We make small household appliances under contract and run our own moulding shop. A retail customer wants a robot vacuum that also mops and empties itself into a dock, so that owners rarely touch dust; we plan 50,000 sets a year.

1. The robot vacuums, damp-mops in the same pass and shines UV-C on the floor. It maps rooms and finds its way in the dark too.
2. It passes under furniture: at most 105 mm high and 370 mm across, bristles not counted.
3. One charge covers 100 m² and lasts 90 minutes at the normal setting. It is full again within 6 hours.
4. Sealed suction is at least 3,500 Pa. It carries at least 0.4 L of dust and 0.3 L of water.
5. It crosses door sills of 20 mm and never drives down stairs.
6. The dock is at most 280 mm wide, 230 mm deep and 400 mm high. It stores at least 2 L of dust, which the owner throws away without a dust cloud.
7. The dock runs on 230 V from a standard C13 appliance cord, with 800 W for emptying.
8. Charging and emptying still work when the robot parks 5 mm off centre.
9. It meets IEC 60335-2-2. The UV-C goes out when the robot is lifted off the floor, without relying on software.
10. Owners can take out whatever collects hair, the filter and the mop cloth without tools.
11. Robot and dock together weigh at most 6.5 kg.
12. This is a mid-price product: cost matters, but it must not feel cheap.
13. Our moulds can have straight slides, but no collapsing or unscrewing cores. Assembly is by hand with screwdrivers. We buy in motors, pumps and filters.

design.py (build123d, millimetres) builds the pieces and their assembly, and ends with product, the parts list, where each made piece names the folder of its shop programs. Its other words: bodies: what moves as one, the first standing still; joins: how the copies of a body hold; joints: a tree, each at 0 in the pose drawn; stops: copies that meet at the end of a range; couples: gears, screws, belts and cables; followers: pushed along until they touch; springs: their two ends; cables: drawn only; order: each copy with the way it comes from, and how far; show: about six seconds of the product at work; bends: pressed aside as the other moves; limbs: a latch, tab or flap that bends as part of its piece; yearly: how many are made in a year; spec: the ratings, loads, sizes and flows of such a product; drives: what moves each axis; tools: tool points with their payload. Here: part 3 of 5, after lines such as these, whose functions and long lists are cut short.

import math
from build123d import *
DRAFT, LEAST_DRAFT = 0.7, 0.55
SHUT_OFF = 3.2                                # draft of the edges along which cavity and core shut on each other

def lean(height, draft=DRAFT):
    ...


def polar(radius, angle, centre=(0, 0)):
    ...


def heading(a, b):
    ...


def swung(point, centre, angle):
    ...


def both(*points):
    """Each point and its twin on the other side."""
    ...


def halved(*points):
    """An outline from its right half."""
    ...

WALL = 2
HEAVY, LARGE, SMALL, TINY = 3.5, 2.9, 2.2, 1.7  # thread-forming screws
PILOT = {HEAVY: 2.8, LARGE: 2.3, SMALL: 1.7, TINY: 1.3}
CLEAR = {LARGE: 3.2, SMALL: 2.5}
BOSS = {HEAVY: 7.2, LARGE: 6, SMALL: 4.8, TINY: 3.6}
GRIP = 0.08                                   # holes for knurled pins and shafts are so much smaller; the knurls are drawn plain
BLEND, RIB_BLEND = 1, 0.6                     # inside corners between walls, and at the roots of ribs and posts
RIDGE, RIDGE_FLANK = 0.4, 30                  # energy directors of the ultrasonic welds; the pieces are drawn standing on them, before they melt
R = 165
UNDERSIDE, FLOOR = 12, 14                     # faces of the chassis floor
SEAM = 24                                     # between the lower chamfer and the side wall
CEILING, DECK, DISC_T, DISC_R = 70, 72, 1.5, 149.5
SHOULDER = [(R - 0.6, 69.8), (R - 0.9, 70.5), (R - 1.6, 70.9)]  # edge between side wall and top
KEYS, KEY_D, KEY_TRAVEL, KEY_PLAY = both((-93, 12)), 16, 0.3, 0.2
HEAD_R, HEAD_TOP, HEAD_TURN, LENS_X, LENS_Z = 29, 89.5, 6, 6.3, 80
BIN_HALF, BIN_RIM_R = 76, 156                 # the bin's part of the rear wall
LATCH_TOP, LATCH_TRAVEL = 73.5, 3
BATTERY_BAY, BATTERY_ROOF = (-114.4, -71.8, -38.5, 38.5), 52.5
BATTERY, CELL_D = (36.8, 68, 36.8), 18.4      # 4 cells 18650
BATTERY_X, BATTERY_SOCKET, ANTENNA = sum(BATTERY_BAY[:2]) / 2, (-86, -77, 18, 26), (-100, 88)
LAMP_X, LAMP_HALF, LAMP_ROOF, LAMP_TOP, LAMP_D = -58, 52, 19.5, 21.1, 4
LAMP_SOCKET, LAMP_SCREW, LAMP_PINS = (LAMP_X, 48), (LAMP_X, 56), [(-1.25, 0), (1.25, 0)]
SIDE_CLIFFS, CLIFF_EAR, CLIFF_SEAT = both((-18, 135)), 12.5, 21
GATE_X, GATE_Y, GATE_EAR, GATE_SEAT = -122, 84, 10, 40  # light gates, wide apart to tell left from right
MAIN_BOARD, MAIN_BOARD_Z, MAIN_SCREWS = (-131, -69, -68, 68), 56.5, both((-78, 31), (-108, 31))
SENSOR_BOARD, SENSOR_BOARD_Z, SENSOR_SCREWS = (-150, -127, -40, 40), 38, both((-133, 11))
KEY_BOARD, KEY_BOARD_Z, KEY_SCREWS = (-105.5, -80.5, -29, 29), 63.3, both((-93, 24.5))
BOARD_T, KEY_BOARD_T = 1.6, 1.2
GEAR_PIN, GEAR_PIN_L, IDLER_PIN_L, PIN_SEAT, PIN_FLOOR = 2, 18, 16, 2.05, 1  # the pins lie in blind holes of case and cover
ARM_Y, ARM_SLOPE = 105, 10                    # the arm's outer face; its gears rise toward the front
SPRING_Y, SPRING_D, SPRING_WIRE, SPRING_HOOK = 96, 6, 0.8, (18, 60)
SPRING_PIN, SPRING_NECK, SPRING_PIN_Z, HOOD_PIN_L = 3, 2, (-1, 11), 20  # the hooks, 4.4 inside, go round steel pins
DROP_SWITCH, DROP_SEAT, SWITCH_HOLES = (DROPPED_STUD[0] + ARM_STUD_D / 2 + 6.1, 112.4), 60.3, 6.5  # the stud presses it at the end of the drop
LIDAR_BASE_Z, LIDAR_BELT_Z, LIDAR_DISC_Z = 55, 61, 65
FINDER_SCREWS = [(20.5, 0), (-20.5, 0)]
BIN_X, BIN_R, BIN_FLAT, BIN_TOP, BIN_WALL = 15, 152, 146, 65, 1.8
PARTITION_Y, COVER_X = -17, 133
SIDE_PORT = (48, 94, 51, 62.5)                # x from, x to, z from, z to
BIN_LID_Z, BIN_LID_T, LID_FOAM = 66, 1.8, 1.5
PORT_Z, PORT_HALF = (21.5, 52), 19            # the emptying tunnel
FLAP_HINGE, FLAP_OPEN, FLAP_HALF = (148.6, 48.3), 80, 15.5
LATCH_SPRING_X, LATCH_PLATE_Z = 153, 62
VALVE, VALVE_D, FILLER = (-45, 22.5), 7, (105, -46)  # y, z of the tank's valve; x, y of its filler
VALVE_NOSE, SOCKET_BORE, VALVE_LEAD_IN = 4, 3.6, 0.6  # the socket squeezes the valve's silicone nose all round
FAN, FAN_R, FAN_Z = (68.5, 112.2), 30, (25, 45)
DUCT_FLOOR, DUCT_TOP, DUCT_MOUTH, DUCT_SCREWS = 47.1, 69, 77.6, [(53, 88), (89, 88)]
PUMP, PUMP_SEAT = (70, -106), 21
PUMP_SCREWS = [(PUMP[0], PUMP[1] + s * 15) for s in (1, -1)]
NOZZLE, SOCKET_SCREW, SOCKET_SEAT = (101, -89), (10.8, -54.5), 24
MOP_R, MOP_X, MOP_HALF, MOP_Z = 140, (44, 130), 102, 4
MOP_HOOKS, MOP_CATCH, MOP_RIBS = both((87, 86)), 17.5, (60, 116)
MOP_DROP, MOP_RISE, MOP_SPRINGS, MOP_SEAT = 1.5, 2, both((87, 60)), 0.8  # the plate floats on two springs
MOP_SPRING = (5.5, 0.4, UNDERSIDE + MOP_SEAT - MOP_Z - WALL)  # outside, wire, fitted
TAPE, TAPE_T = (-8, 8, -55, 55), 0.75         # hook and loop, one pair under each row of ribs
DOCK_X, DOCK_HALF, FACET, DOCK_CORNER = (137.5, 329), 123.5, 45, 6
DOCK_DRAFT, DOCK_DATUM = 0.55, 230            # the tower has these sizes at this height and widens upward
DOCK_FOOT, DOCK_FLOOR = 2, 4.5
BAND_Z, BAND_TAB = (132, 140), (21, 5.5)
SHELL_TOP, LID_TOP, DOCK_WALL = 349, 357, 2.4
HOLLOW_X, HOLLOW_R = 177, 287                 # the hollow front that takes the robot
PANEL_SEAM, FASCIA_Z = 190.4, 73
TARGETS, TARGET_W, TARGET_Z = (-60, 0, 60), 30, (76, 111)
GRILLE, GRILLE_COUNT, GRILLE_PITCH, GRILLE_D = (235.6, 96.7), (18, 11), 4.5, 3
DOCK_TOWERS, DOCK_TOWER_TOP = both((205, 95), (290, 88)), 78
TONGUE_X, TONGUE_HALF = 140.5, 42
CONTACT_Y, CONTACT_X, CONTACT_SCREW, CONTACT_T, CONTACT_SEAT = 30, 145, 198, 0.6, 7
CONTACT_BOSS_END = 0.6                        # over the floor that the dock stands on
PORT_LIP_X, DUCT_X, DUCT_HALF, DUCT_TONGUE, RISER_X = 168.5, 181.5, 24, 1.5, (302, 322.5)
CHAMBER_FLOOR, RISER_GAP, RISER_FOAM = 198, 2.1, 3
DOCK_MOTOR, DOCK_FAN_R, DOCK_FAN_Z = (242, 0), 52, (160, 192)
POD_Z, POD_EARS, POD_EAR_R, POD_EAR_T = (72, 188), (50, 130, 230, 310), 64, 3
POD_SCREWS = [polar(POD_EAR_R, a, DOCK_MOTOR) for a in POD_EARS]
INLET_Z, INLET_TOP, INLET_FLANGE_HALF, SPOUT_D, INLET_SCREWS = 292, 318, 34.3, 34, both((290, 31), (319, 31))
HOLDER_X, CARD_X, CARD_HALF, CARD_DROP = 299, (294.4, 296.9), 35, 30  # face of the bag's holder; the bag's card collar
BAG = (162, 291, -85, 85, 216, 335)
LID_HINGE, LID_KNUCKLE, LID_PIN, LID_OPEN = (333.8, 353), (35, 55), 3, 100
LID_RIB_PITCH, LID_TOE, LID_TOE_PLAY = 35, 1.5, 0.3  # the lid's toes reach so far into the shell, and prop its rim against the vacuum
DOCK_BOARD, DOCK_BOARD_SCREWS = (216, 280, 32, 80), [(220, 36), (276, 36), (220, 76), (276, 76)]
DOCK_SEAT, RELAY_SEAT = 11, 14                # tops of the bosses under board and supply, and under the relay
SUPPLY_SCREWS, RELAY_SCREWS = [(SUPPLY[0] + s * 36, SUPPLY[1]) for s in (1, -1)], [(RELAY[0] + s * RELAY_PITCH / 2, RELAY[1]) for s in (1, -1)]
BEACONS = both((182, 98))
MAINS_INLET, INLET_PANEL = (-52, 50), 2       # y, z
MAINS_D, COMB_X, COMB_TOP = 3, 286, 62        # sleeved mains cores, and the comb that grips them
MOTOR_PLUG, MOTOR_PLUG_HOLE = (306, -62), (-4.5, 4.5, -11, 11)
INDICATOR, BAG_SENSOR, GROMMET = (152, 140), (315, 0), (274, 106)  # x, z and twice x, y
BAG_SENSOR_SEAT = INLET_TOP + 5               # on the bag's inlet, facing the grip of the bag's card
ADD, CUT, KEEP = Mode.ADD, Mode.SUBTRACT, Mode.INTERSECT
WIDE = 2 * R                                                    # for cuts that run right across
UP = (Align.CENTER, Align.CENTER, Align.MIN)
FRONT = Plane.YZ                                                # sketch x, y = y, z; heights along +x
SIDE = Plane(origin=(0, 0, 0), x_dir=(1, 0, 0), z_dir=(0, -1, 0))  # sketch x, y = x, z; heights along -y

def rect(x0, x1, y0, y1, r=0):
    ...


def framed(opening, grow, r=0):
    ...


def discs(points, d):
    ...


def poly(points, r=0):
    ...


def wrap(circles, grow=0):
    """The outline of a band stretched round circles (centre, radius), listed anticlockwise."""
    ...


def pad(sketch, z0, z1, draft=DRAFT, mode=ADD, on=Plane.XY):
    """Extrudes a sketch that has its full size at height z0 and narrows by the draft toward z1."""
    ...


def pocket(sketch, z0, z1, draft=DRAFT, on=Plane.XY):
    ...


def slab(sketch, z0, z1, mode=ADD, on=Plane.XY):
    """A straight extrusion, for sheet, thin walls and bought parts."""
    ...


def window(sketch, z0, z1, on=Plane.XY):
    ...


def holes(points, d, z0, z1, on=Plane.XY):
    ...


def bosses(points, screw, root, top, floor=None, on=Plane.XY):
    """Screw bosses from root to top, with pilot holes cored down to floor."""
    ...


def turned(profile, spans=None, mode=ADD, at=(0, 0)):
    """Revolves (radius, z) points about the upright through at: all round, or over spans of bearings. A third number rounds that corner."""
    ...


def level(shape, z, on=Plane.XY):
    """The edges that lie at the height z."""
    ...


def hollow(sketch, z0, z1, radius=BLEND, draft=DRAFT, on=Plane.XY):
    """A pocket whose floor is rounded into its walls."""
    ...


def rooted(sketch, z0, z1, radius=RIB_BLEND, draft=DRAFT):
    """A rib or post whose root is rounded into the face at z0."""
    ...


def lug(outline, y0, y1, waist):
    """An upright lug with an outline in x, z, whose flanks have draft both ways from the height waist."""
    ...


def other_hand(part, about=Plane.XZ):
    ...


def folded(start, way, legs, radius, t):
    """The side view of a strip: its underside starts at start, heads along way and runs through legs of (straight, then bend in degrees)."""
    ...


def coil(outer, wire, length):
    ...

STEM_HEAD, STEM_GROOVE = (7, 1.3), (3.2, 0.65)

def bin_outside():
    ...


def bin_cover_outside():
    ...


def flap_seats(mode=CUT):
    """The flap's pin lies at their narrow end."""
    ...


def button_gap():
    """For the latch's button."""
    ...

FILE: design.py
def make_bin_cover():
    (z0, z1), half = PORT_Z, PORT_HALF
    with BuildPart() as p:
        add(bin_cover_outside())
        with BuildPart(mode=Mode.PRIVATE) as room:
            turned([(0, FLOOR), (159, FLOOR), (R - 2.3, SEAM + 0.5), (R - 2.8, 68), (161.3, 68.8), (BIN_RIM_R + 0.4, 69.2), (BIN_RIM_R + 0.4, DECK), (0, DECK)])
            pad(rect(-BIN_HALF + WALL, BIN_HALF - WALL, 0, 2 * DECK), COVER_X, R + 1, mode=KEEP, on=FRONT)
            fillet([edge for edge in room.edges() if edge.length > 40 and abs(edge.center().Y) > BIN_HALF - 2 * WALL and edge.center().X > COVER_X + 1], BLEND)
            pocket(rect(-half - WALL, half + WALL, z0 - WALL, z1 + WALL, 3), R, BIN_FLAT - 2, on=FRONT)
            pocket(rect(-half - 2 * WALL, half + 2 * WALL, FLAP_HINGE[1] - 2.8, FLAP_HINGE[1] + 2.8), R, BIN_FLAT - 2, on=FRONT)
            for side in (1, -1):  # ribs that are cemented to the bin
                pocket(rect(side * 54, side * 56.2, SEAM + 2, BIN_TOP - 3), R, COVER_X, on=FRONT)
        add(room.part, mode=CUT)
        turned([(0, BIN_TOP), (BIN_RIM_R + 0.4, BIN_TOP), (BIN_RIM_R + 0.4, DECK), (0, DECK)], mode=CUT)
        add(bin_outside(), mode=CUT)
        pocket(rect(-half, half, z0, z1, 1.5), R + 0.1, BIN_FLAT - 2, on=FRONT)
        flap_seats()
        add(button_gap(), mode=CUT)
    return p.part

def make_bin_latch():
    z, seat = LATCH_PLATE_Z, PORT_Z[1] + WALL - 0.15
    with BuildPart() as p:
        turned([(157, z), (161.3, z), (161.1, LATCH_TOP - 0.6), (160.5, LATCH_TOP), (157.7, LATCH_TOP), (157.2, LATCH_TOP - 0.6)], [(165, 195)])
        pad(rect(0, R + 5, -30, 30), z, LATCH_TOP, mode=KEEP)
        for side in (1, -1):  # shoulders that stop under the cover's rim
            pocket(rect(0, R + 5, side * 23.8, side * 40), LATCH_TOP, 68.8)
        slab(rect(BIN_FLAT + 0.3, 158.5, -12, 12), z, z + WALL)
        with BuildPart(mode=Mode.PRIVATE) as tooth:
            x = LATCH_SPRING_X - 0.15
            slab(poly([(x - 3.9, z), (x + 0.05, z), (x - 0.05, CEILING - 0.4), (x - 1, CEILING - 0.4), (x - 3.8, CEILING - 3.2)]), -8, 8, on=SIDE)
            pad(rect(0, R, -6, 6), z, CEILING, mode=KEEP)
        add(tooth.part)
        pad(discs([(LATCH_SPRING_X, 0)], 3.6), z, seat + LATCH_TRAVEL)  # guides the spring and ends the stroke
    return p.part


LATCH_SPRING = (5.5, 0.5, round(LATCH_PLATE_Z - PORT_Z[1] - WALL + 0.12, 1))  # outside, wire, fitted


def make_latch_spring():
    return coil(*LATCH_SPRING)


def flap_frame():
    """Origin on the flap's pin; x across the flap, y up along the bin's leaning wall, z outward."""
    return Plane((FLAP_HINGE[0], 0, FLAP_HINGE[1]), (0, 1, 0), (math.cos(math.radians(DRAFT)), 0, -math.sin(math.radians(DRAFT))))


FLAP_BACK = BIN_FLAT - lean(BIN_TOP - FLAP_HINGE[1]) - FLAP_HINGE[0]


def make_flap():
    face, swing, roof = FLAP_BACK + 1.6, math.radians(FLAP_OPEN - DRAFT), PORT_Z[1] - lean(10) - FLAP_HINGE[1]
    horn = (-5, (roof + 5 * math.cos(swing)) / math.sin(swing))  # meets the tunnel's roof when the flap is open
    with BuildPart() as p:
        slab(rect(-FLAP_HALF, FLAP_HALF, PORT_Z[0] + 1 - FLAP_HINGE[1], -2.9, 1.5), FLAP_BACK, face)
        for side in (1, -1):
            slab(discs([(0, 0)], 4.6), side * 2.4, side * (PORT_HALF - 0.45), on=FRONT)
            slab(poly([(-5, FLAP_BACK + 1), (-2.9, FLAP_BACK + 1), (0, 0), (0, 2.3), (-5, face)]), side * 2.4, side * FLAP_HALF, on=FRONT)
            with BuildPart(mode=Mode.PRIVATE) as stop:
                pad(rect(side * 8, side * 9.4, -14, 0), face, horn[1] + 1)
                slab(poly([(-13, face), (-1, face), (-1, 1.5), horn]), -20, 20, KEEP, FRONT)
            add(stop.part)
        holes([(0, 0)], GEAR_PIN + 0.15, -20, 20, FRONT)
    return p.part


FLAP_SPRING_ENDS = (-12, FLAP_BACK + 1.85), (3.25, 9)  # y, z of its legs' tips


def make_flap_spring():
    with BuildPart() as p:
        slab(discs([(0, 0)], 3.2), -2, 2, on=FRONT)
        holes([(0, 0)], 2.4, -2, 2, FRONT)
        for x, root, tip in zip((-2, 1.6), ((0, -1.2 + 0.2), (1.4, 0)), FLAP_SPRING_ENDS):
            slab(wrap([(polar(1.4, heading((0, 0), root)), 0.19), (tip, 0.19)]), x, x + 0.4, on=FRONT)
    return p.part


def gasket(opening, land, t):
    with BuildPart() as p:
        slab(framed(opening, land, 3), 0, t)
        window(rect(*opening, 1), 0, t)
    return p.part


def make_duct_gasket():
    return gasket((SIDE_PORT[0] + 1, SIDE_PORT[1] - 1, SIDE_PORT[2] + 0.5, SIDE_PORT[3]), 4, 3)


# ================================================================ fan and mop
def duct_plan(inset):
    return wrap([((SIDE_PORT[0] - 1, DUCT_MOUTH + 4), 4), ((SIDE_PORT[1] + 1, DUCT_MOUTH + 4), 4), (FAN, 22)], -inset)


def make_fan_duct():
    with BuildPart() as p:
        pad(duct_plan(0), DUCT_TOP, DUCT_FLOOR)
        hollow(duct_plan(1.8), DUCT_TOP, DUCT_FLOOR + 1.8)
        holes([FAN], 30, DUCT_FLOOR, DUCT_FLOOR + 1.8)
        holes(DUCT_SCREWS, CLEAR[SMALL], DUCT_FLOOR, DUCT_FLOOR + 1.8)
        window(rect(*SIDE_PORT, 2), -DUCT_MOUTH + 1, -DUCT_MOUTH - 3, SIDE)
    return p.part


def make_duct_rim_gasket():
    with BuildPart() as p:
        slab(duct_plan(-0.5), 0, LID_FOAM)
        window(duct_plan(3), 0, LID_FOAM)
    return p.part


def make_fan_seal():
    with BuildPart() as p:
        slab(discs([(0, 0)], 42), 0, 3)
        holes([(0, 0)], 30, 0, 3)
    return p.part


def make_fan_cup():
    with BuildPart() as p:
        turned([(6, FLOOR), (15.8, FLOOR), (15.9, FLOOR + 5), (15.9, FAN_Z[0] - 3), (18, FAN_Z[0] - 2), (18, FAN_Z[0]), (12.7, FAN_Z[0]), (12.7, FLOOR + 3), (6, FLOOR + 3)])
    return p.part


def mop_plan(inset):
    with BuildSketch(mode=Mode.PRIVATE) as s:
        add(rect(MOP_X[0] + inset, MOP_X[1] - inset, inset - MOP_HALF, MOP_HALF - inset))
        Circle(MOP_R - inset, mode=KEEP)
        fillet(s.vertices(), 6 - inset)
    return s.sketch


def make_mop_plate():
    top, barb = MOP_Z + WALL, MOP_CATCH + MOP_DROP
    with BuildPart() as p:
        slab(mop_plan(0), MOP_Z, top)
        x, y = NOZZLE
        slab(rect(x - 6, x + 6, y - 6, -y + 6, 4), top, top + 2.5)  # gutter that spreads the water
        window(rect(x - 4.5, x + 4.5, y - 4.5, -y + 4.5, 2.5), top, top + 2.5)
        holes([(x, k * 40) for k in range(-2, 3)], 2, MOP_Z, top)
        for at in MOP_RIBS:
            slab(Pos(at, 0) * framed(TAPE, WALL, 3), top, top + 2 * TAPE_T)
            window(Pos(at, 0) * framed(TAPE, 0.3, 1), MOP_Z, MOP_Z + 2 * TAPE_T)
            for side in (1, -1):  # end the rise under the chassis, before and behind the hooks
                pad(rect(at - 0.8, at + 0.8, side * 20, side * 70), top, UNDERSIDE - MOP_RISE)
        pad(discs(MOP_SPRINGS, MOP_SPRING[0] - 2 * MOP_SPRING[1] + 0.06), top, UNDERSIDE - MOP_RISE, 4)  # the springs' end coils grip these
        pocket(discs(MOP_SPRINGS, 2), UNDERSIDE - MOP_RISE, top)
        for x, y in MOP_HOOKS:
            way = math.copysign(1, y)
            with BuildPart(mode=Mode.PRIVATE) as hook:
                slab(poly([(y - way * 0.2, top), (y + way * 1.5, top), (y + way * 1.6, barb - 0.1), (y + way * 2.4, barb + 0.4), (y + way * 2.4, barb + 0.8), (y + way, barb + 3.2),
                           (y + way * 0.1, barb + 3.2)]), x - 5, x + 5, on=FRONT)
                pad(rect(x - 4.2, x + 4.2, -WIDE, WIDE), top, barb + 4, SHUT_OFF, KEEP)
            add(hook.part)
            window(rect(x - 4.2, x + 4.2, y + way * 1.5, y + way * 3.5), MOP_Z, top)
    return p.part


def make_mop_spring():
    """The two press the cloth on the floor with 2 N; with the plate's weight that is 2.5 N."""
    return coil(*MOP_SPRING)


def make_mop_cloth():
    with BuildPart() as p:
        slab(mop_plan(-1), 0, MOP_Z)
    return p.part


# ================================================================ dock
HOLLOW = (HOLLOW_X - HOLLOW_R, 0)             # centre of the hollow front


def spread(z):
    return (z - DOCK_DATUM) * math.tan(math.radians(DOCK_DRAFT))


def octagon(grow):
    (x0, x1), y, cut = DOCK_X, DOCK_HALF + grow, FACET + grow * (2 - math.sqrt(2))
    x0, x1 = x0 - grow, x1 + grow
    return poly([(x0, cut - y), (x0 + cut, -y), (x1 - cut, -y), (x1, cut - y), (x1, y - cut), (x1 - cut, y), (x0 + cut, y), (x0, y - cut)], max(DOCK_CORNER + grow, 1))


def tower(top, bottom, inset=0, mode=ADD):
    pad(octagon(spread(top) - inset), top, bottom, DOCK_DRAFT, mode)


def housing_outside():
    with BuildPart(mode=Mode.PRIVATE) as p:
        tower(BAND_Z[0], DOCK_FOOT)
    return p.part


def grille_holes():
    (x, z), (columns, rows) = GRILLE, GRILLE_COUNT
    return [(x + (i - (columns - 1) / 2) * GRILLE_PITCH, z + (j - (rows - 1) / 2) * GRILLE_PITCH) for i in range(columns) for j in range(rows)]


def panel_place():
    return poly([(PANEL_SEAM - 0.5, DOCK_FLOOR), (PANEL_SEAM + 0.7, BAND_Z[0]), (0, BAND_Z[0]), (0, DOCK_FLOOR)])


def inlet_frame():
    """The seat of an IEC 60320 C14 snap-in inlet with a fuse drawer: a cut-out of 27.5 x 32 in a 2 mm panel."""
    y, z = MAINS_INLET
    return Plane((DOCK_X[1] + spread(z) - DOCK_WALL + INLET_PANEL, y, z), (0, 1, 0), (1, 0, -lean(1, DOCK_DRAFT)))


INLET_CUTOUT, INLET_RECESS = (-13.75, 13.75, -16, 16, 1), (-16.5, 16.5, -19, 19, 2.5)
INLET_PINS = [(-7, 3), (7, 3), (0, 7)]


def make_dock_housing():
    top, toe = BAND_Z[0], HOLLOW_R - 8
    with BuildPart() as p:
        add(housing_outside())
        hollow(octagon(spread(top) - DOCK_WALL), top, DOCK_FLOOR, DOCK_WALL / 2, DOCK_DRAFT)
        window(panel_place(), -WIDE, WIDE, SIDE)
        holes([HOLLOW], 2 * toe, 0, top)
        with BuildPart(mode=Mode.PRIVATE) as foot:  # a sloping toe before the panel and a rib behind it
            turned([(toe, DOCK_FOOT), (HOLLOW_R + 0.7, DOCK_FOOT), (HOLLOW_R + 0.6, 7.6), (HOLLOW_R - 0.4, 7.6), (toe, DOCK_FOOT + 1.2)], [(158, 202)], at=HOLLOW)
            turned([(HOLLOW_R + 3.6, DOCK_FOOT), (HOLLOW_R + 5.4, DOCK_FOOT), (HOLLOW_R + 5.3, 9), (HOLLOW_R + 3.7, 9)], [(163, 197)], at=HOLLOW)
            add(housing_outside(), mode=KEEP)
        add(foot.part)
        slab(rect(TONGUE_X, HOLLOW_X, -TONGUE_HALF, TONGUE_HALF, 6), DOCK_FOOT, DOCK_FLOOR)
        for side in (1, -1):
            pocket(rect(HOLLOW_X - 12, HOLLOW_X + 8, side * CONTACT_Y - 5.5, side * CONTACT_Y + 5.5), 10, DOCK_FLOOR)
        pad(discs(both((CONTACT_SCREW, CONTACT_Y)), BOSS[SMALL]), DOCK_FOOT, CONTACT_BOSS_END)  # sheathe the screws' tips
        bosses(both((CONTACT_SCREW, CONTACT_Y)), SMALL, DOCK_FLOOR, CONTACT_SEAT, CONTACT_BOSS_END)

        rooted(discs(DOCK_TOWERS, 14), DOCK_FLOOR, DOCK_TOWER_TOP, BLEND, DOCK_DRAFT)  # wells for the screws that hold the shell
        pocket(discs(DOCK_TOWERS, 10), DOCK_FOOT, DOCK_TOWER_TOP - WALL, DOCK_DRAFT)
        holes(DOCK_TOWERS, CLEAR[LARGE], DOCK_TOWER_TOP - WALL, DOCK_TOWER_TOP)
        bosses([*DOCK_BOARD_SCREWS, *SUPPLY_SCREWS, *BEACONS], SMALL, DOCK_FLOOR, DOCK_SEAT)
        bosses(RELAY_SCREWS, HEAVY, DOCK_FLOOR, RELAY_SEAT, DOCK_FOOT + 1.4)
        for x in (210, 272):  # cradles for the duct
            rooted(rect(x - 1.1, x + 1.1, -DUCT_HALF - 4, DUCT_HALF + 4), DOCK_FLOOR, PORT_Z[0] + 6)
            pocket(rect(x - 2, x + 2, -DUCT_HALF - 0.3, DUCT_HALF + 0.3), PORT_Z[0] + 6, PORT_Z[0] - WALL)
        y, z = MAINS_INLET  # the comb keeps a core that comes off its tab away from the low-voltage side
        rooted(rect(COMB_X - 1.4, COMB_X + 1.4, y - 12, y + 12), DOCK_FLOOR, COMB_TOP)
        for aside, up in INLET_PINS:
            pocket(rect(COMB_X - 2, COMB_X + 2, y + aside - MAINS_D / 2 - 0.1, y + aside + MAINS_D / 2 + 0.1), COMB_TOP, z + up - MAINS_D)
        for side in (1, -1):
            holes(grille_holes(), GRILLE_D, side * (DOCK_HALF - 7), side * WIDE, SIDE)
        window(rect(*INLET_RECESS), 0, WALL, inlet_frame())
        y, z = MAINS_INLET
        window(Pos(y, z) * rect(*INLET_CUTOUT), DOCK_X[1] - 8, DOCK_X[1] + 1, FRONT)
    return p.part


def front_plan(grow, flare=0.5):
    """The lower front in plan, out to behind its seam; its short sides open toward the rear for the mould."""
    (x0, x1), y = DOCK_X, DOCK_HALF + grow
    corner = x0 + FACET - grow * (math.sqrt(2) - 1)
    with BuildSketch(mode=Mode.PRIVATE) as s:
        Polygon((corner - 40, 40 - y), (corner - 0.2, 0.2 - y), (corner + 30, -y - flare), (corner + 30, y + flare), (corner - 0.2, y - 0.2), (corner - 40, y - 40), align=None)
        with Locations(HOLLOW):
            Circle(HOLLOW_R - grow - 1, mode=CUT)
        fillet([v for v in s.vertices() if v.X < PANEL_SEAM], max(DOCK_CORNER + grow, 1.2))
    return s.sketch


def front_layer(top, bottom, inset, mode=ADD, flare=0.5):
    pad(front_plan(spread(top) - inset, flare), top, bottom, DOCK_DRAFT, mode)


def front_limits(z0, z1):
    """Trims a front piece to its seam, and tapers its top and bottom toward the front."""
    slab(poly([(PANEL_SEAM - 0.6, z0), (PANEL_SEAM - 0.6 + (z1 - z0) * 0.0094, z1), (DOCK_X[0], z1 - 0.5), (DOCK_X[0], z0 + 0.5)]), -WIDE, WIDE, KEEP, SIDE)


def front_room(upper_inset):
    with BuildPart(mode=Mode.PRIVATE) as p:
        front_layer(FASCIA_Z - WALL, 0, 2.2)
        front_layer(BAND_Z[0] + 5, FASCIA_Z - WALL, upper_inset)
    return p.part


def make_dock_panel():
    """Passes infrared: the beacons look through its lower half, and the lidar sees its upper half through the fascia."""
    (z0, z1), half = PORT_Z, PORT_HALF
    with BuildPart() as p:
        front_layer(FASCIA_Z - 0.1, 0, 0)
        front_layer(BAND_Z[0] + 5, FASCIA_Z - 0.1, WALL)
        add(front_room(2 * WALL), mode=CUT)
        front_limits(DOCK_FLOOR, BAND_Z[0] + WALL)
        window(rect(-half - 3, half + 3, z0 - 3, z1 + 3, 4), HOLLOW_X - 5, HOLLOW_X + 6, FRONT)
        for side in (1, -1):
            window(rect(side * CONTACT_Y - 5.5, side * CONTACT_Y + 5.5, 0, CONTACT_SEAT + 1.5), HOLLOW_X - 8, HOLLOW_X + 6, FRONT)
    return p.part


def make_dock_fascia():
    with BuildPart() as p:
        front_layer(BAND_Z[0], FASCIA_Z, 0)
        front_layer(BAND_Z[0], FASCIA_Z, WALL - 0.03, CUT)
        front_limits(FASCIA_Z, BAND_Z[0] - 0.15)
        for y in TARGETS:
            window(rect(y - TARGET_W / 2, y + TARGET_W / 2, *TARGET_Z, 0.6), DOCK_X[0], HOLLOW_X + 6, FRONT)
    return p.part


def make_dock_band():
    (z0, z1), (wide, high), grow = BAND_Z, BAND_TAB, spread(BAND_Z[0]) - 0.3
    with BuildPart() as p:
        pad(octagon(grow), z0, z1)
        slab(octagon(spread(z1) - 1.9), z1, z1 + 2.5)  # locates the shell
        hollow(octagon(grow - 3.2), z1 + 2.5, z0 + WALL)
        pad(rect(DOCK_X[0] - grow + 0.05, DOCK_X[0] - grow + 3, -wide / 2, wide / 2), z1 - 2, z1 + high, 1)  # indicator
        window(discs([DOCK_MOTOR], 2 * DOCK_FAN_R + 8) + rect(DOCK_MOTOR[0], RISER_X[1] + 1, -DUCT_HALF - 14, DUCT_HALF + 14, 2), z0, z0 + WALL)
        with BuildPart(mode=Mode.PRIVATE) as slot:  # takes the panel's top edge
            slab(front_plan(spread(z0) - WALL + 0.2), z0, z0 + WALL)
            window(front_plan(spread(z0) - 2 * WALL - 0.2), z0, z0 + WALL)
            slab(rect(0, PANEL_SEAM + 1, -WIDE, WIDE), z0, z0 + WALL, KEEP)
        add(slot.part, mode=CUT)
        holes(DOCK_TOWERS, 15, z0, z0 + WALL)
        window(Pos(MOTOR_PLUG) * rect(*MOTOR_PLUG_HOLE), z0, z0 + WALL)
        x, z = INDICATOR
        pad(rect(x - 2, x, -5, 5), z0 + WALL, z)  # cradle for the indicator's lamp
        holes([(0, z)], 5.06, x - 3, x + 1, FRONT)
    return p.part


RISER_BORE = (RISER_X[0] + WALL, RISER_X[1] - WALL, -DUCT_HALF + WALL, DUCT_HALF - WALL)
CHAMBER = CHAMBER_FLOOR + DOCK_WALL
DUCT_END, INLET_SEAT, POST_END = CHAMBER_FLOOR - RISER_GAP, CHAMBER + RISER_GAP, DOCK_TOWER_TOP + 10


def make_dock_shell():
    z0, (wide, high), (x0, x1, y0, y1), (hx, hz) = BAND_Z[1], BAND_TAB, RISER_BORE, LID_HINGE
    stem = discs([LID_HINGE], 6.2) + poly([(hx - 3.1, hz), (hx - 3.1, SHELL_TOP - 0.5), (DOCK_X[1], SHELL_TOP - 0.5), (DOCK_X[1], hz - 13), (hx + 2.6, hz - 1.6), (hx, hz)])
    with BuildPart() as p:
        tower(SHELL_TOP, z0)
        hollow(octagon(spread(SHELL_TOP) - DOCK_WALL), SHELL_TOP, CHAMBER, DOCK_WALL / 2, DOCK_DRAFT)
        hollow(octagon(spread(z0) - 1.7), z0, CHAMBER_FLOOR, DOCK_WALL / 2, DOCK_DRAFT)
        pocket(rect(DOCK_X[0] - 2, DOCK_X[0] + 5, -wide / 2 - 0.2, wide / 2 + 0.2), z0, z0 + high + 0.1)
        rooted(discs(DOCK_TOWERS, 15.6), CHAMBER_FLOOR, POST_END, BLEND, DOCK_DRAFT)  # hollow posts, shut at the bottom
        pocket(discs(DOCK_TOWERS, 11.6), CHAMBER, POST_END + WALL, DOCK_DRAFT)
        bosses(DOCK_TOWERS, LARGE, POST_END, DOCK_TOWER_TOP)
        for y in (-66, 66):  # ribs against the vacuum
            rooted(rect(DOCK_X[0] + 8, DOCK_X[1] - 8, y - 0.9, y + 0.9), CHAMBER_FLOOR, CHAMBER_FLOOR - 10)
        for y in (-60, -36, 36, 60):  # ribs that stiffen the floor and keep the bag off it
            rooted(rect(DOCK_X[0] + 1.5, DOCK_X[1] - 1.5, y - 0.9, y + 0.9), CHAMBER, BAG[4], draft=DOCK_DRAFT)
        for k in range(-3, 4):  # grille over the motor
            half = math.sqrt(28 ** 2 - (k * 7) ** 2)
            window(rect(DOCK_MOTOR[0] + k * 7 - 2.2, DOCK_MOTOR[0] + k * 7 + 2.2, -half, half, 1), CHAMBER_FLOOR, CHAMBER)
        pad(rect(x0 + 0.5, x1 - 0.5, y0 + 0.5, y1 - 0.5, 1), CHAMBER_FLOOR, CHAMBER_FLOOR - 5)  # spigot for the duct
        pocket(rect(x0 + 1.8, x1 - 1.8, y0 + 1.8, y1 - 1.8), CHAMBER, CHAMBER_FLOOR - 5)
        bosses(POD_SCREWS, LARGE, CHAMBER_FLOOR, POD_Z[1])
        pad(discs(INLET_SCREWS, BOSS[SMALL] + 0.2), CHAMBER_FLOOR, INLET_SEAT - 6.9)  # blind, as the chamber is under vacuum
        slab(discs(INLET_SCREWS, BOSS[SMALL]), CHAMBER_FLOOR, INLET_SEAT)
        holes(INLET_SCREWS, PILOT[SMALL], INLET_SEAT, INLET_SEAT - 5.6)
        holes([GROMMET], 5, CHAMBER_FLOOR, CHAMBER)
        for side in (1, -1):
            for y in (LID_KNUCKLE[0] - 3, LID_KNUCKLE[1]):
                lug(stem, side * y, side * (y + 3), LID_HINGE[1])
        holes([LID_HINGE], LID_PIN - GRIP, -DOCK_HALF, DOCK_HALF, SIDE)
    return p.part


LID_HEEL = swung((DOCK_X[1] + spread(SHELL_TOP) + 1, SHELL_TOP - 1), LID_HINGE, LID_OPEN)  # meets the shell when the lid is open
LID_PLUG, PLUG_END = spread(SHELL_TOP) - DOCK_WALL - 3.5, SHELL_TOP - 6  # outline and lower edge of the rib that carries the seal


def lid_toe(roof):
    """A web from the lid's skirt to the rib that carries the seal; x runs inward from the shell's outer face."""
    face, back, end = DOCK_WALL + LID_TOE_PLAY, DOCK_WALL + 4.2, SHELL_TOP - LID_TOE
    return gusset(rect(1.2, back, -0.6, 0.6), roof, end, [(1.5, roof), (back, roof), (back, end), (face + 0.6, end), (face, end + 0.6), (face - 0.02, SHELL_TOP), (1.5, SHELL_TOP)])


def make_dock_lid():
    z0, grow, (x, z), roof = SHELL_TOP, spread(SHELL_TOP), LID_HINGE, LID_TOP - 2.6
    with BuildPart() as p:
        pad(octagon(grow), z0, LID_TOP)
        chamfer(p.edges().group_by(Axis.Z)[-1], 2.2)
        chamfer(p.edges().group_by(Axis.Z)[0], 0.4)
        pocket(octagon(grow - 2.2), z0, roof)
        pad(octagon(LID_PLUG), roof, PLUG_END)
        pocket(octagon(LID_PLUG - 1.6), PLUG_END, roof)
        for y in range(-2 * LID_RIB_PITCH, 2 * LID_RIB_PITCH + 1, LID_RIB_PITCH):  # ribs against the vacuum, cut back round the seal
            pad(rect(DOCK_X[0] + 8.4, DOCK_X[1] - 8.4, y - 0.85, y + 0.85), roof, roof - 14, DOCK_DRAFT)
            pad(rect(DOCK_X[0] + 5.6, DOCK_X[1] - 5.6, y - 0.85, y + 0.85), roof, PLUG_END + 4.5, DOCK_DRAFT)
        toe, half_depth = lid_toe(roof), (DOCK_X[1] - DOCK_X[0]) / 2
        for turn, wall, count in ((0, half_depth, 3), (90, DOCK_HALF, 2), (180, half_depth, 3), (270, DOCK_HALF, 2)):
            add([Pos(sum(DOCK_X) / 2, 0) * Rot(0, 0, turn) * Pos(-wall - grow, (k - (count - 1) / 2) * LID_RIB_PITCH) * toe for k in range(count)])
        for side in (1, -1):
            lug(wrap([(LID_HINGE, 3), (LID_HEEL, 1)]) + rect(x - 5, x, z - 3, z + 1.6), side * (LID_KNUCKLE[0] + 0.2), side * (LID_KNUCKLE[1] - 0.2), LID_HEEL[1])
        holes([LID_HINGE], LID_PIN + 0.2, -DOCK_HALF, DOCK_HALF, SIDE)
    return p.part


def make_lid_seal():
    """A channel that grips the lid's rib, with a lip that the outside air presses against the shell."""
    z0, z1, flare = PLUG_END - 1, PLUG_END + 4, 32
    with BuildPart() as p:
        pad(octagon(LID_PLUG + 4.1), z1, z0, flare)
        pocket(octagon(LID_PLUG + 3.3), z1, z0 + 1, flare)
        slab(octagon(LID_PLUG + 0.9), z0, z1)
        window(octagon(LID_PLUG - 2.6), z0, z1)
        window(octagon(LID_PLUG - 0.3) - octagon(LID_PLUG - 1.45), PLUG_END, z1)
    return p.part


def duct_side(inset, past):
    """The duct from its mouth, under the motor and up the back; past: how far it runs beyond both ends."""
    (z0, z1), (x0, x1) = PORT_Z, RISER_X
    z0, z1, x0, x1 = z0 - WALL + inset, z1 + WALL - inset, x0 + inset, x1 - inset
    with BuildSketch(mode=Mode.PRIVATE) as s:
        Polygon((DUCT_X - past, z0), (x1, z0), (x1, DUCT_END + past), (x0, DUCT_END + past), (x0, z1), (DUCT_X - past, z1), align=None)
        fillet([v for v in s.vertices() if math.dist((v.X, v.Y), (x1, z0)) < 1], 40 - inset)
        fillet([v for v in s.vertices() if math.dist((v.X, v.Y), (x0, z1)) < 1], 14 + inset)
    return s.sketch


def duct_bore(mouth):
    """Half of the duct's bore, from the height mouth to its rounded side."""
    hollow(duct_side(WALL, 5), mouth, DUCT_HALF - WALL, draft=LEAST_DRAFT, on=SIDE)


def make_left_duct_half():
    with BuildPart() as p:
        pad(duct_side(0.2, 0), RIDGE, 0, RIDGE_FLANK, on=SIDE)
        pocket(duct_side(0.57, 5), 0, RIDGE, RIDGE_FLANK, SIDE)
        pad(duct_side(0, 0), RIDGE, DUCT_HALF, LEAST_DRAFT, on=SIDE)
        pad(duct_side(1.15, 0), RIDGE, -DUCT_TONGUE, on=SIDE)  # locates the other half for welding
        duct_bore(-DUCT_TONGUE)
    return p.part


def make_right_duct_half():
    with BuildPart() as p:
        pad(duct_side(0, 0), 0, DUCT_HALF, LEAST_DRAFT, on=SIDE)
        duct_bore(0)
        window(duct_side(1.05, 5), 0, DUCT_TONGUE + RIDGE + 0.2, SIDE)
    return other_hand(p.part)


def port_lip(grow):
    """A funnel that flares most sideways, so that it seals when the robot parks up to 7 off centre."""
    (z0, z1), half = PORT_Z, PORT_HALF
    with BuildPart(mode=Mode.PRIVATE) as p:
        for x, wide, high in ((PORT_LIP_X - 9, 9, 3.4), (PORT_LIP_X, 0, 0)):
            with BuildSketch(FRONT.offset(x)):
                add(rect(-half - wide - grow, half + wide + grow, z0 - high - grow, z1 + high + grow, 1.4 + high + grow))
        loft()
    return p.part


def make_port_gasket():
    """A thin lip toward the robot, a body in the panel's window, and a sleeve over the duct."""
    (z0, z1), half, squeeze = PORT_Z, PORT_HALF, 2
    with BuildPart() as p:
        add(port_lip(1.1))
        add(port_lip(0), mode=CUT)
        turned([(0, FLOOR), (161.3 - squeeze, FLOOR), (R - squeeze, SEAM), (SHOULDER[0][0] - squeeze, DECK), (0, DECK)], mode=CUT)  # follows the bin's wall, further than it sits
        slab(framed((-half, half, z0, z1), 3.2, 4), PORT_LIP_X, DUCT_X, on=FRONT)
        slab(rect(-DUCT_HALF - 1.5, DUCT_HALF + 1.5, z0 - WALL - 1.5, z1 + WALL + 1.5, 1.5), DUCT_X - 1.2, DUCT_X + 4.5, on=FRONT)
        window(rect(-DUCT_HALF + 0.3, DUCT_HALF - 0.3, z0 - WALL + 0.4, z1 + WALL - 0.4), DUCT_X, DUCT_X + 4.5, FRONT)
        window(rect(-half, half, z0, z1, 1.4), PORT_LIP_X, DUCT_X, FRONT)
    return p.part


def make_riser_gasket():
    x0, x1, y0, y1 = RISER_BORE
    return gasket((x0 + 0.5, x1 - 0.5, y0 + 0.5, y1 - 0.5), 3.5, RISER_FOAM)


def gusset(plan, root, tip, outline):
    """A rib with a plan at the height root, draft toward tip, and an outline in x, z."""
    with BuildPart(mode=Mode.PRIVATE) as p:
        pad(plan, root, tip)
        slab(poly(outline), -WIDE, WIDE, KEEP, SIDE)
    return p.part


def make_bag_inlet():
    (x0, x1), top, flange, toe = RISER_X, INLET_TOP, INLET_SEAT + WALL, INLET_SCREWS[0][0] - 3.5
    with BuildPart() as p:
        pad(rect(x0, x1, -DUCT_HALF, DUCT_HALF, 4), INLET_SEAT, top, DOCK_DRAFT)
        slab(rect(x0, x1, -INLET_FLANGE_HALF, INLET_FLANGE_HALF, 3), INLET_SEAT, flange)
        for side in (1, -1):  # feet that reach forward, each under a gusset
            slab(rect(toe, x0 + 6, side * 19.5, side * INLET_FLANGE_HALF, 3), INLET_SEAT, flange)
            add(gusset(rect(toe, x0 + 3, side * 20.2, side * 22.4), flange, flange + 45, [(toe + 2, flange), (x0 + 2, flange), (x0 + 2, flange + 45)]))
        hollow(rect(*RISER_BORE, 3), INLET_SEAT, top - WALL, draft=DOCK_DRAFT)
        holes(INLET_SCREWS, CLEAR[SMALL], INLET_SEAT, flange)
        pad(discs([(0, INLET_Z)], SPOUT_D), x0 + 2.5, HOLDER_X, on=FRONT)
        pocket(discs([(0, INLET_Z)], SPOUT_D - 2 * WALL), HOLDER_X, x0 + 5, on=FRONT)
        bosses([BAG_SENSOR], SMALL, top, BAG_SENSOR_SEAT, top - 0.6)
    return p.part


HOLDER_LIPS = (CARD_HALF - 3.5, CARD_HALF + 0.4, INLET_Z - CARD_DROP + 5, INLET_Z + 20)  # y from, y to, z from, z to


def lip_windows(mode=CUT):
    """They let the mould form the holder's lips."""
    y0, y1, z0, z1 = HOLDER_LIPS
    for side in (1, -1):
        pad(rect(side * (y0 - 0.7), side * (y1 + 0.5), z0 - 0.7, z1 + 0.7), HOLDER_X + WALL, CARD_X[0] - WALL, SHUT_OFF, mode, FRONT)


def make_bag_holder():
    """The bag's card slides down behind two lips onto a ledge, and squeezes the seal."""
    (y0, y1, z0, z1), ledge, lip, back = HOLDER_LIPS, INLET_Z - CARD_DROP, CARD_X[0] - WALL, HOLDER_X + WALL
    with BuildPart() as p:
        slab(rect(-y1 - 4, y1 + 4, ledge - 4, INLET_Z + 26, 2), HOLDER_X, back, on=FRONT)
        pad(discs([(0, INLET_Z)], SPOUT_D + 4), back, RISER_X[0] + lean(INLET_Z - 19 - INLET_SEAT, DOCK_DRAFT), on=FRONT)  # hub
        pocket(discs([(0, INLET_Z)], SPOUT_D + 0.06), RISER_X[0] + 2.5, HOLDER_X, on=FRONT)
        pad(rect(-y1 - 1, y1 + 1, ledge - WALL, ledge), HOLDER_X, lip, on=FRONT)
        for side in (1, -1):
            pad(rect(side * (y1 - 0.15), side * (y1 + WALL), ledge - WALL, z1 + 4), HOLDER_X, lip, on=FRONT)
        lip_windows()
        for side in (1, -1):
            slab(poly([(lip, z0), (CARD_X[0], z0), (CARD_X[0], z1 - 5), (lip + 0.8, z1), (lip, z1)]), -side * y0, -side * (y1 + 1), on=SIDE)
            slab(rect(side * (DUCT_HALF - 0.7), side * (DUCT_HALF + 1.1), INLET_Z - 8, INLET_Z + 8), back, back + 3, on=FRONT)  # sets it upright on the inlet
    return p.part


def make_bag_seal():
    return make_ring(SPOUT_D - 2 * WALL, SPOUT_D + 10, 3)


def make_motor_pod():
    (z0, z1), r = POD_Z, DOCK_FAN_R + 3.5
    with BuildPart() as p:
        turned([(0, z0), (41.3, z0), (42, 128), (r + 1.6, 152), (r + WALL, z1), (r, z1), (r - 0.4, 152.6), (40, 128.6), (39.3, z0 + WALL), (17.5, z0 + WALL), (17.3, z0 + 16), (15.7, z0 + 16), (15.5, z0 + WALL), (0, z0 + WALL)])
        under, tip = z1 - POD_EAR_T, POD_EAR_R + 4.5
        for angle in POD_EARS:  # ears between two gussets each
            turn = Rot(0, 0, angle)
            slab(turn * rect(r + 0.1, tip, -7, 7), under, z1)
            for side in (1, -1):
                add(turn * gusset(rect(r + 0.1, tip, side * 5, side * 7), under, under - 28, [(r, under), (tip - 0.2, under), (r + 0.8, under - 28), (r, under - 28)]))
        holes([polar(POD_EAR_R, a) for a in POD_EARS], CLEAR[LARGE], under, z1)
        holes([polar(28.5, k * 36) for k in range(10)], 14, z0, z0 + WALL)  # exhaust
        pad(Sketch([Rot(0, 0, 18 + k * 36) * rect(13, 40.5, -0.8, 0.8).face() for k in range(10)]), z0, z0 - 5)  # ribs under the webs between the holes
        holes([(0, 0)], 9, z0, z0 + WALL)  # the motor's leads
    return p.part


def make_upper_motor_cup():
    r, z = DOCK_FAN_R, DOCK_FAN_Z[1]
    with BuildPart() as p:
        turned([(31, z), (r - 1.05, z), (r - 1.05, z - 14), (r + 3.5, z - 14), (r + 3.5, z + 3), (38, z + 3), (37, CHAMBER_FLOOR + 0.9), (32, CHAMBER_FLOOR + 0.9), (31, z + 3)])
    return p.part


def make_lower_motor_cup():
    z = POD_Z[0] + WALL
    with BuildPart() as p:
        turned([(6, z), (15.55, z), (15.75, z + 14), (15.6, z + 17), (11.9, z + 17), (11.9, z + 6), (6, z + 6)])
    return p.part


def make_exhaust_foam():
    with BuildPart() as p:
        slab(rect(-42, 42, -27, 27, 2), 0, 6)
    return p.part


def make_motor_filter():
    with BuildPart() as p:
        slab(rect(-35, 35, -35.2, 35.2, 3), 0, 6)
    return p.part


CONTACT_W, CONTACT_BEND_R, CONTACT_BEND, CONTACT_BACK, CONTACT_TIP = 9, 2, 30, 8, 5
CONTACT_RISE, CONTACT_CREST = 11.4, 65
CONTACT_RUN = CONTACT_SCREW - CONTACT_X - CONTACT_RISE * math.cos(math.radians(CONTACT_BEND)) - 2.3
CONTACT_LEGS = [(CONTACT_BACK + CONTACT_RUN, CONTACT_BEND), (CONTACT_RISE, -CONTACT_CREST), (CONTACT_TIP, 0)]


def make_dock_contact():
    """Origin under its screw; it runs along +y. Drawn free; the robot's pad presses its crest down by 2.3."""
    with BuildPart() as p:
        slab(folded((-CONTACT_BACK, 0), 0, CONTACT_LEGS, CONTACT_BEND_R, CONTACT_T), -CONTACT_W / 2, CONTACT_W / 2, on=FRONT)
        holes([(0, 0)], CLEAR[SMALL], 0, CONTACT_T)
    return p.part


# ================================================================ circuit boards, bare
def board(outline, screws, t=BOARD_T):
    with BuildPart() as p:
        slab(outline, 0, t)
        holes(screws, 2.4, 0, t)
    return p.part


def corners(x0, x1, y0, y1):
    return [(x0, y0), (x1, y0), (x1, y1), (x0, y1)]


MAIN_OUTLINE = halved((MAIN_BOARD[1], MAIN_BOARD[3]), (-118, MAIN_BOARD[3]), (MAIN_BOARD[0] + 10, 42), (MAIN_BOARD[0], 36))
SENSOR_OUTLINE = halved((SENSOR_BOARD[1], SENSOR_BOARD[3]), (SENSOR_BOARD[0] + 2, SENSOR_BOARD[3]), (SENSOR_BOARD[0] - 1, 22), (SENSOR_BOARD[0] - 2, 8))

MAIN_PLUGS = {  # x, y, turn
    **{f"{hand} {use}": (x, side * 63.5, 90 + 90 * side) for hand, side in (("right", 1), ("left", -1)) for use, x in (("wheel", -76), ("drop switch", -86), ("brush", -94), ("cliff", -103))},
    "wall sensor": (-112, 63.5, 180), "speaker": (-112, -63.5, 0), "blower": (-75, 50.5, 90), "roller": (-75, -52, 90), "pump": (-73, -41, 90), "battery": (-74, -18, 270), "lidar link": (-73, -2, 90),
    "lidar motor": (-73, 8, 90), "lamp": (-73, 17, 90), "pads": (-86, -53, 0), "right receiver": (-97, 55, 180), "left receiver": (-97, -55, 0),
    "sensor board": (-126.5, 0, 270), "right front cliff": (-126.5, 24, 270), "left front cliff": (-126.5, -24, 270), "key board": (-116, 0, 270)}
SENSOR_PLUG, KEY_PLUG = (-131.5, -26, 270), (-101.5, 0, 270)
FRONT_PLUGS = {f"{hand} {use}": (-141.5, side * y, 90 + 90 * side) for hand, side in (("right", 1), ("left", -1)) for use, y in (("gate", 19.5), ("outer", 27.5), ("inner", 35.5))}
DOCK_PLUGS = {"supply": (232, 37, 0), "contacts": (221, 56, 90), "relay": (275, 54, 270), "right beacon": (232, 75, 0), "left beacon": (246, 37, 0), "indicator": (246, 75, 0), "bag sensor": (260, 75, 0)}


def make_main_board():
    return board(poly(MAIN_OUTLINE), MAIN_SCREWS)


def make_sensor_board():
    return board(poly(SENSOR_OUTLINE), SENSOR_SCREWS)


def make_key_board():
    return board(rect(*KEY_BOARD), KEY_SCREWS, KEY_BOARD_T)


def make_dock_board():
    return board(rect(*DOCK_BOARD), DOCK_BOARD_SCREWS)


# ================================================================ bought parts
ORIGIN = [(0, 0)]


def make_tapping_screw(d, length):
    head = 1.9 * d
    with BuildPart() as p:
        turned([(0, -length), (d / 10, -length), (d / 2, 0.8 * d - length), (d / 2, 0), (head / 2, 0), (head / 2, 0.48 * d), (0.63 * d, 0.83 * d), (0, 0.83 * d)])
        window(rect(-0.45 * d, 0.45 * d, -0.1 * d, 0.1 * d) + rect(-0.1 * d, 0.1 * d, -0.45 * d, 0.45 * d), 0.45 * d, d)
    return p.part


def make_pan_screw(d, length, high):
    with BuildPart() as p:
        turned([(0, -length), (d * 0.38, -length), (d / 2, 0.12 * d - length), (d / 2, 0), (d, 0), (d, 0.45 * high), (0.6 * d, high), (0, high)])
    return p.part


def make_dowel(d, length):
    with BuildPart() as p:
        Cylinder(d / 2, length, align=UP)
        chamfer(p.edges().filter_by(GeomType.CIRCLE), 0.2)
    return p.part


def make_ring(bore, outside, length):
    with BuildPart() as p:
        Cylinder(outside / 2, length, align=UP)
        Cylinder(bore / 2, length, align=UP, mode=CUT)
    return p.part


def make_flanged_bush(bore, outside, length, flange, t):
    """The flange's underside lies on z = 0."""
    with BuildPart() as p:
        turned([(bore / 2, t - length), (outside / 2, t - length), (outside / 2, 0), (flange / 2, 0), (flange / 2, t), (bore / 2, t)])
    return p.part


def make_headed_pin():
    with BuildPart() as p:
        turned([(0, -8), (0.8, -8), (1, -7.4), (1, 0), (1.75, 0), (1.5, 0.7), (0.8, 1.1), (0, 1.2)])
    return p.part


def make_spring_pin():
    """In the arm's coordinates; the spring's hook lies in the neck."""
    (z0, z1), r, neck, z = SPRING_PIN_Z, SPRING_PIN / 2, SPRING_NECK / 2, ARM_Y - SPRING_Y
    with BuildPart() as p:
        turned([(0, z0), (r - 0.3, z0), (r, z0 + 0.6), (r, z - 0.5), (neck, z - 0.5), (neck, z + 0.5), (r, z + 0.5), (r, z1 - 0.3), (r - 0.3, z1), (0, z1)])
    return p.part


def make_e_clip():
    with BuildPart() as p:
        add(make_ring(STEM_GROOVE[0], 7.3, 0.6))
        window(rect(-5, 0, -1.4, 1.4), 0, 0.6)
    return p.part


def make_can_motor(d, length, boss, screws, thread, shaft=2, encoder=False):
    """Front face at z = 0, can at -z, fixing holes on y."""
    with BuildPart() as p:
        turned([(0, -length), (d / 2 - 0.5, -length), (d / 2 - 0.5, 2.5 - length), (d / 2, 2.5 - length), (d / 2, -0.8), (d / 2 - 0.8, 0), (boss / 2, 0), (boss / 2, 1.5), (0, 1.5)])
        slab(Sketch([rect(s * d / 3 - 0.2, s * d / 3 + 0.2, -1.2, 1.2).face() for s in (1, -1)]), -length, -length - 2)  # terminals
        if encoder:  # Hall sensor's board
            slab(discs(ORIGIN, d - 3), -length - 1, -length - 2)
            slab(rect(7.2, 10, -2, 2), -length - 2, -length - 5)
        holes(ORIGIN, shaft + 0.04, 2, -length - 6 if encoder else 1 - length)
        holes([(0, screws), (0, -screws)], thread, 0, -5)
    return p.part


def make_motor_shaft(length, out, shaft=2, encoder=False):
    with BuildPart() as p:
        slab(discs(ORIGIN, shaft), -length - 5 if encoder else 1.2 - length, out)
        if encoder:  # eight-pole disc
            slab(discs(ORIGIN, 13), -length - 2.6, -length - 5)
    return p.part


def vanes(count, r0, r1, z0, z1, sweep_back):
    slab(Sketch([wrap([(polar(r0, k * 360 / count), 0.5), (polar(r1 - 0.5, k * 360 / count + sweep_back), 0.5)]).face() for k in range(count)]), z0, z1)


def make_blower():
    (z0, z1), r, mouth = FAN_Z, FAN_R, 49
    with BuildPart() as p:
        slab(discs(ORIGIN, 2 * r) + rect(0, mouth, -r + 0.5, -r + 20), z0, z1)
        slab(discs(ORIGIN, 26), FLOOR + 3, z0)
        window(discs(ORIGIN, 2 * r - 3) + rect(0, mouth, -r + 2, -r + 18.5), z0 + 1.5, z1 - 1.5)
        holes(ORIGIN, 26, z1 - 2, z1)
        holes(ORIGIN, 3.04, FLOOR + 4, z0 + 2)
    return p.part


def make_blower_impeller():
    z0, z1 = FAN_Z[0] + 5, FAN_Z[1] - 3
    with BuildPart() as p:
        slab(discs(ORIGIN, 3), FLOOR + 4.2, z0 + 3)
        slab(discs(ORIGIN, 54), z0, z0 + 1)
        vanes(9, 12, 27, z0 + 1, z1 - 1, 45)
        add(Pos(0, 0, z1 - 1) * make_ring(25, 54, 1))
    return p.part


def make_vacuum_motor():
    (z0, z1), r, foot = DOCK_FAN_Z, DOCK_FAN_R, POD_Z[0] + 8
    with BuildPart() as p:
        turned([(0, foot), (12, foot), (12, foot + 12), (30, foot + 14), (33, foot + 22), (33, z0 - 14), (r - 8, z0 - 2), (r, z0), (r, z1 - 1), (r - 1, z1), (19, z1), (19, z1 - 1.5), (r - 1.5, z1 - 1.5), (r - 1.5, z0 + 2),
                (0, z0 + 2)])
        holes(ORIGIN, 8.04, foot + 2, z0 + 3)
        holes([polar(26, k * 60) for k in range(6)], 11, foot + 12, z0 + 3)  # the air passes through the frame
    return p.part


def make_vacuum_rotor():
    z0, z1 = DOCK_FAN_Z[0] + 14, DOCK_FAN_Z[1] - 3
    with BuildPart() as p:
        slab(discs(ORIGIN, 8), POD_Z[0] + 10.2, z0 + 6)
        slab(discs(ORIGIN, 90), z0, z0 + 1)
        vanes(9, 18, 45, z0 + 1, z1 - 1, 50)
        add(Pos(0, 0, z1 - 1) * make_ring(36, 90, 1))
    return p.part


def make_battery():
    wide, long, high = BATTERY
    with BuildPart() as p:
        slab(discs([(s * CELL_D / 2, CELL_D / 2 + k * CELL_D) for s in (1, -1) for k in (0, 1)], CELL_D - 0.1), -long / 2 + 1.5, long / 2 - 1.5, on=SIDE)
        slab(rect(-wide / 2 + 1.5, wide / 2 - 1.5, 1.5, high - 1.5, 7.5), -long / 2, long / 2, on=SIDE)  # sleeve over tabs and protection board
        slab(Pos(-BATTERY_X, 0) * rect(*BATTERY_SOCKET), high - 4, high)  # contact block
    return p.part


def make_battery_socket():
    (x0, x1, y0, y1), z0, z1 = BATTERY_SOCKET, BATTERY_ROOF - WALL, BATTERY_ROOF
    with BuildPart() as p:
        slab(rect(x0 - 1, x1 + 1, y0 - 1, y1 + 1), z1, z1 + 3.5)
        slab(rect(x0 + 0.1, x1 - 0.1, y0 + 0.1, y1 - 0.1), z0 - 1.2, z1)
        for x, way in ((x0, -1), (x1, 1)):  # catches
            slab(poly([(x - way * 0.1, z0 - 0.1), (x + way * 0.4, z0 - 0.1), (x - way * 0.1, z0 - 1.2)]), -y0 - 2, -y1 + 2, on=SIDE)
        slab(Sketch([rect(x0 + 2, x1 - 2, y - 0.7, y + 0.7).face() for y in (y0 + 1.5, (y0 + y1) / 2, y1 - 1.5)]), z0 - 1.2, UNDERSIDE + BATTERY[2])  # sprung blades
    return p.part


def make_antenna():
    with BuildPart() as p:
        slab(rect(-5, 5, -15, 15, 1), 0, -0.3)
    return p.part


LAMP_Z, QUARTZ_HALF = 15.8, 43.7


def make_lamp():
    with BuildPart() as p:
        slab(discs([(0, LAMP_Z)], LAMP_D), -LAMP_HALF + 2, LAMP_HALF - 2, on=SIDE)
        for side in (1, -1):  # silicone end blocks
            slab(rect(-5.8, 5.8, side * (QUARTZ_HALF + 0.2), side * (LAMP_HALF - 0.2), 1), UNDERSIDE, LAMP_ROOF)
        slab(Pos(0, LAMP_SOCKET[1]) * discs(LAMP_PINS, 1), LAMP_ROOF, LAMP_ROOF + 5)
    return p.part


def make_lamp_socket():
    ear = LAMP_SCREW[1] - LAMP_SOCKET[1]
    with BuildPart() as p:
        slab(rect(-4, 4, -4, 4, 1), LAMP_TOP, LAMP_TOP + 6)
        slab(rect(-3, 3, 0, ear + 3, 1), LAMP_TOP, LAMP_TOP + 1.5)
        slab(discs(ORIGIN, 4.8), LAMP_ROOF, LAMP_TOP)
        holes([(0, ear)], CLEAR[SMALL], LAMP_TOP, LAMP_TOP + 1.5)
        holes(LAMP_PINS, 1.04, LAMP_ROOF, LAMP_ROOF + 5.5)
    return p.part


def make_tape():
    with BuildPart() as p:
        slab(rect(*TAPE, 1), 0, TAPE_T)
    return p.part


def make_quartz_window():
    with BuildPart() as p:
        Box(11, 2 * QUARTZ_HALF, 1, align=UP)
    return p.part


def make_cliff_sensor():
    with BuildPart() as p:
        slab(rect(-8, 8, -4, 4, 1), FLOOR, CLIFF_SEAT + 6)
        slab(rect(0, CLIFF_EAR + 3, -3, 3, 1), CLIFF_SEAT, CLIFF_SEAT + 1.5)
        slab(discs([(-3, 0), (3, 0)], 4), FLOOR - 1, FLOOR)  # emitter and receiver
        holes([(CLIFF_EAR, 0)], CLEAR[SMALL], CLIFF_SEAT, CLIFF_SEAT + 1.5)
    return p.part


def make_infrared_unit():
    """Origin at its screw; it stands at +z and looks along +x."""
    with BuildPart() as p:
        slab(rect(-3, 4, -3, 3, 1), 0, 1.5)
        slab(rect(3.2, 9, -5, 5, 1), 0, 15)
        slab(discs([(-2.3, 10), (2.3, 10)], 3.6), 9, 10, on=FRONT)
        holes(ORIGIN, CLEAR[SMALL], 0, 1.5)
    return p.part


def make_range_finder():
    z = LIDAR_DISC_Z + WALL
    with BuildPart() as p:
        slab(rect(-24, 24, -9, 9, 3), z, z + 1.5)
        slab(rect(-15, 15, -17, 9, 2), z + 1.5, LENS_Z + 6)
        slab(discs([(s * LENS_X, LENS_Z) for s in (1, -1)], 7), 17, 24.5, on=SIDE)  # laser and lens
        slab(discs(ORIGIN, 15), z - 2, z)  # receiving coil
        holes(FINDER_SCREWS, CLEAR[SMALL], z, z + 1.5)
    return p.part


def make_lidar_link():
    with BuildPart() as p:
        slab(discs(ORIGIN, 26), LIDAR_BASE_Z - 1, LIDAR_BASE_Z)
        slab(discs(ORIGIN, 15.6), LIDAR_BASE_Z, LIDAR_DISC_Z - 1)
        holes(ORIGIN, 5, LIDAR_DISC_Z - 5, LIDAR_DISC_Z)
    return p.part


SWITCH_HINGE, SWITCH_T, SWITCH_LIFT, SWITCH_STROKE = (-5.4, 5.3), 5.8, 12.5, 10.5


def make_switch_case():
    with BuildPart() as p:
        slab(rect(-6.4, 6.4, -1.5, 5), 0, SWITCH_T)
        slab(Sketch([rect(x - 0.25, x + 0.25, -5, -1.5).face() for x in (-5.08, 0, 5.08)]), 2.3, 3.5)
        holes([(s * SWITCH_HOLES / 2, 0) for s in (1, -1)], 2, 0, SWITCH_T)
        holes([SWITCH_HINGE], 1.3, 1.2, SWITCH_T - 1.2)
    return p.part


def make_switch_lever():
    with BuildPart() as p:
        slab(discs([SWITCH_HINGE], 1.2) + Pos(SWITCH_HINGE) * Rot(0, 0, SWITCH_LIFT) * rect(0, 10.8, -0.15, 0.15), 1.3, SWITCH_T - 1.3)
    return p.part


def make_light_gate():
    with BuildPart() as p:
        slab(rect(-3, 3, -6.5, 6.5), 0, 10.8)
        window(rect(-3, 3, -2.5, 2.5), 2.6, 10.8)
        slab(rect(-3, 3, -GATE_EAR - 3, 0, 1), 0, 1.5)
        holes([(0, -GATE_EAR)], CLEAR[SMALL], 0, 1.5)
    return p.part


TACT_H = 4.3


def make_tact_case():
    with BuildPart() as p:
        Box(6, 6, 3.5, align=UP)
        holes(ORIGIN, 3.6, 2.5 - KEY_TRAVEL, 3.5)
    return p.part


def make_tact_plunger():
    with BuildPart() as p:
        slab(discs(ORIGIN, 3.5), 2.5, TACT_H)
    return p.part


def make_speaker():
    with BuildPart() as p:
        turned([(0, 1.2), (5, 1.6), (12, 0.6), (12.5, 0), (14, 0), (14, 2), (8, 3.2), (8, 5), (0, 5)])
    return p.part


def make_pump():
    z = PUMP_SEAT + 13
    with BuildPart() as p:
        slab(rect(-6, 6, -19, 19, 2), PUMP_SEAT, PUMP_SEAT + 1.5)
        slab(rect(-6, 6, -7, 7), PUMP_SEAT, z)
        slab(discs([(0, z)], 20), -22, 4, on=FRONT)
        slab(rect(-10.5, 10.5, z - 10.5, z + 10.5, 4), 4, 20, on=FRONT)
        slab(discs(both((12, 5)), 3.4), z + 10, z + 16)  # barbs
        holes([(0, y - PUMP[1]) for x, y in PUMP_SCREWS], CLEAR[SMALL], PUMP_SEAT, PUMP_SEAT + 1.5)
    return p.part


def make_tank_valve():
    """Pushed in from outside like a grommet; its nose seals in the socket's bore."""
    outside = BIN_X + lean(BIN_TOP - VALVE[1])
    inside = outside + BIN_WALL
    with BuildPart() as p:
        slab(discs([VALVE], VALVE_D + 2.6), outside - 1.1, outside, on=FRONT)
        slab(discs([VALVE], VALVE_D + 0.4), outside, inside, on=FRONT)
        pad(discs([VALVE], VALVE_D + 1.2), inside, inside + 5, 12, on=FRONT)
        slab(discs([VALVE], VALVE_NOSE), BIN_X - 4, BIN_X, on=FRONT)
        chamfer(level(p, BIN_X - 4, FRONT), VALVE_LEAD_IN)
        holes([VALVE], 2, BIN_X - 4, inside + 5, FRONT)
    return p.part
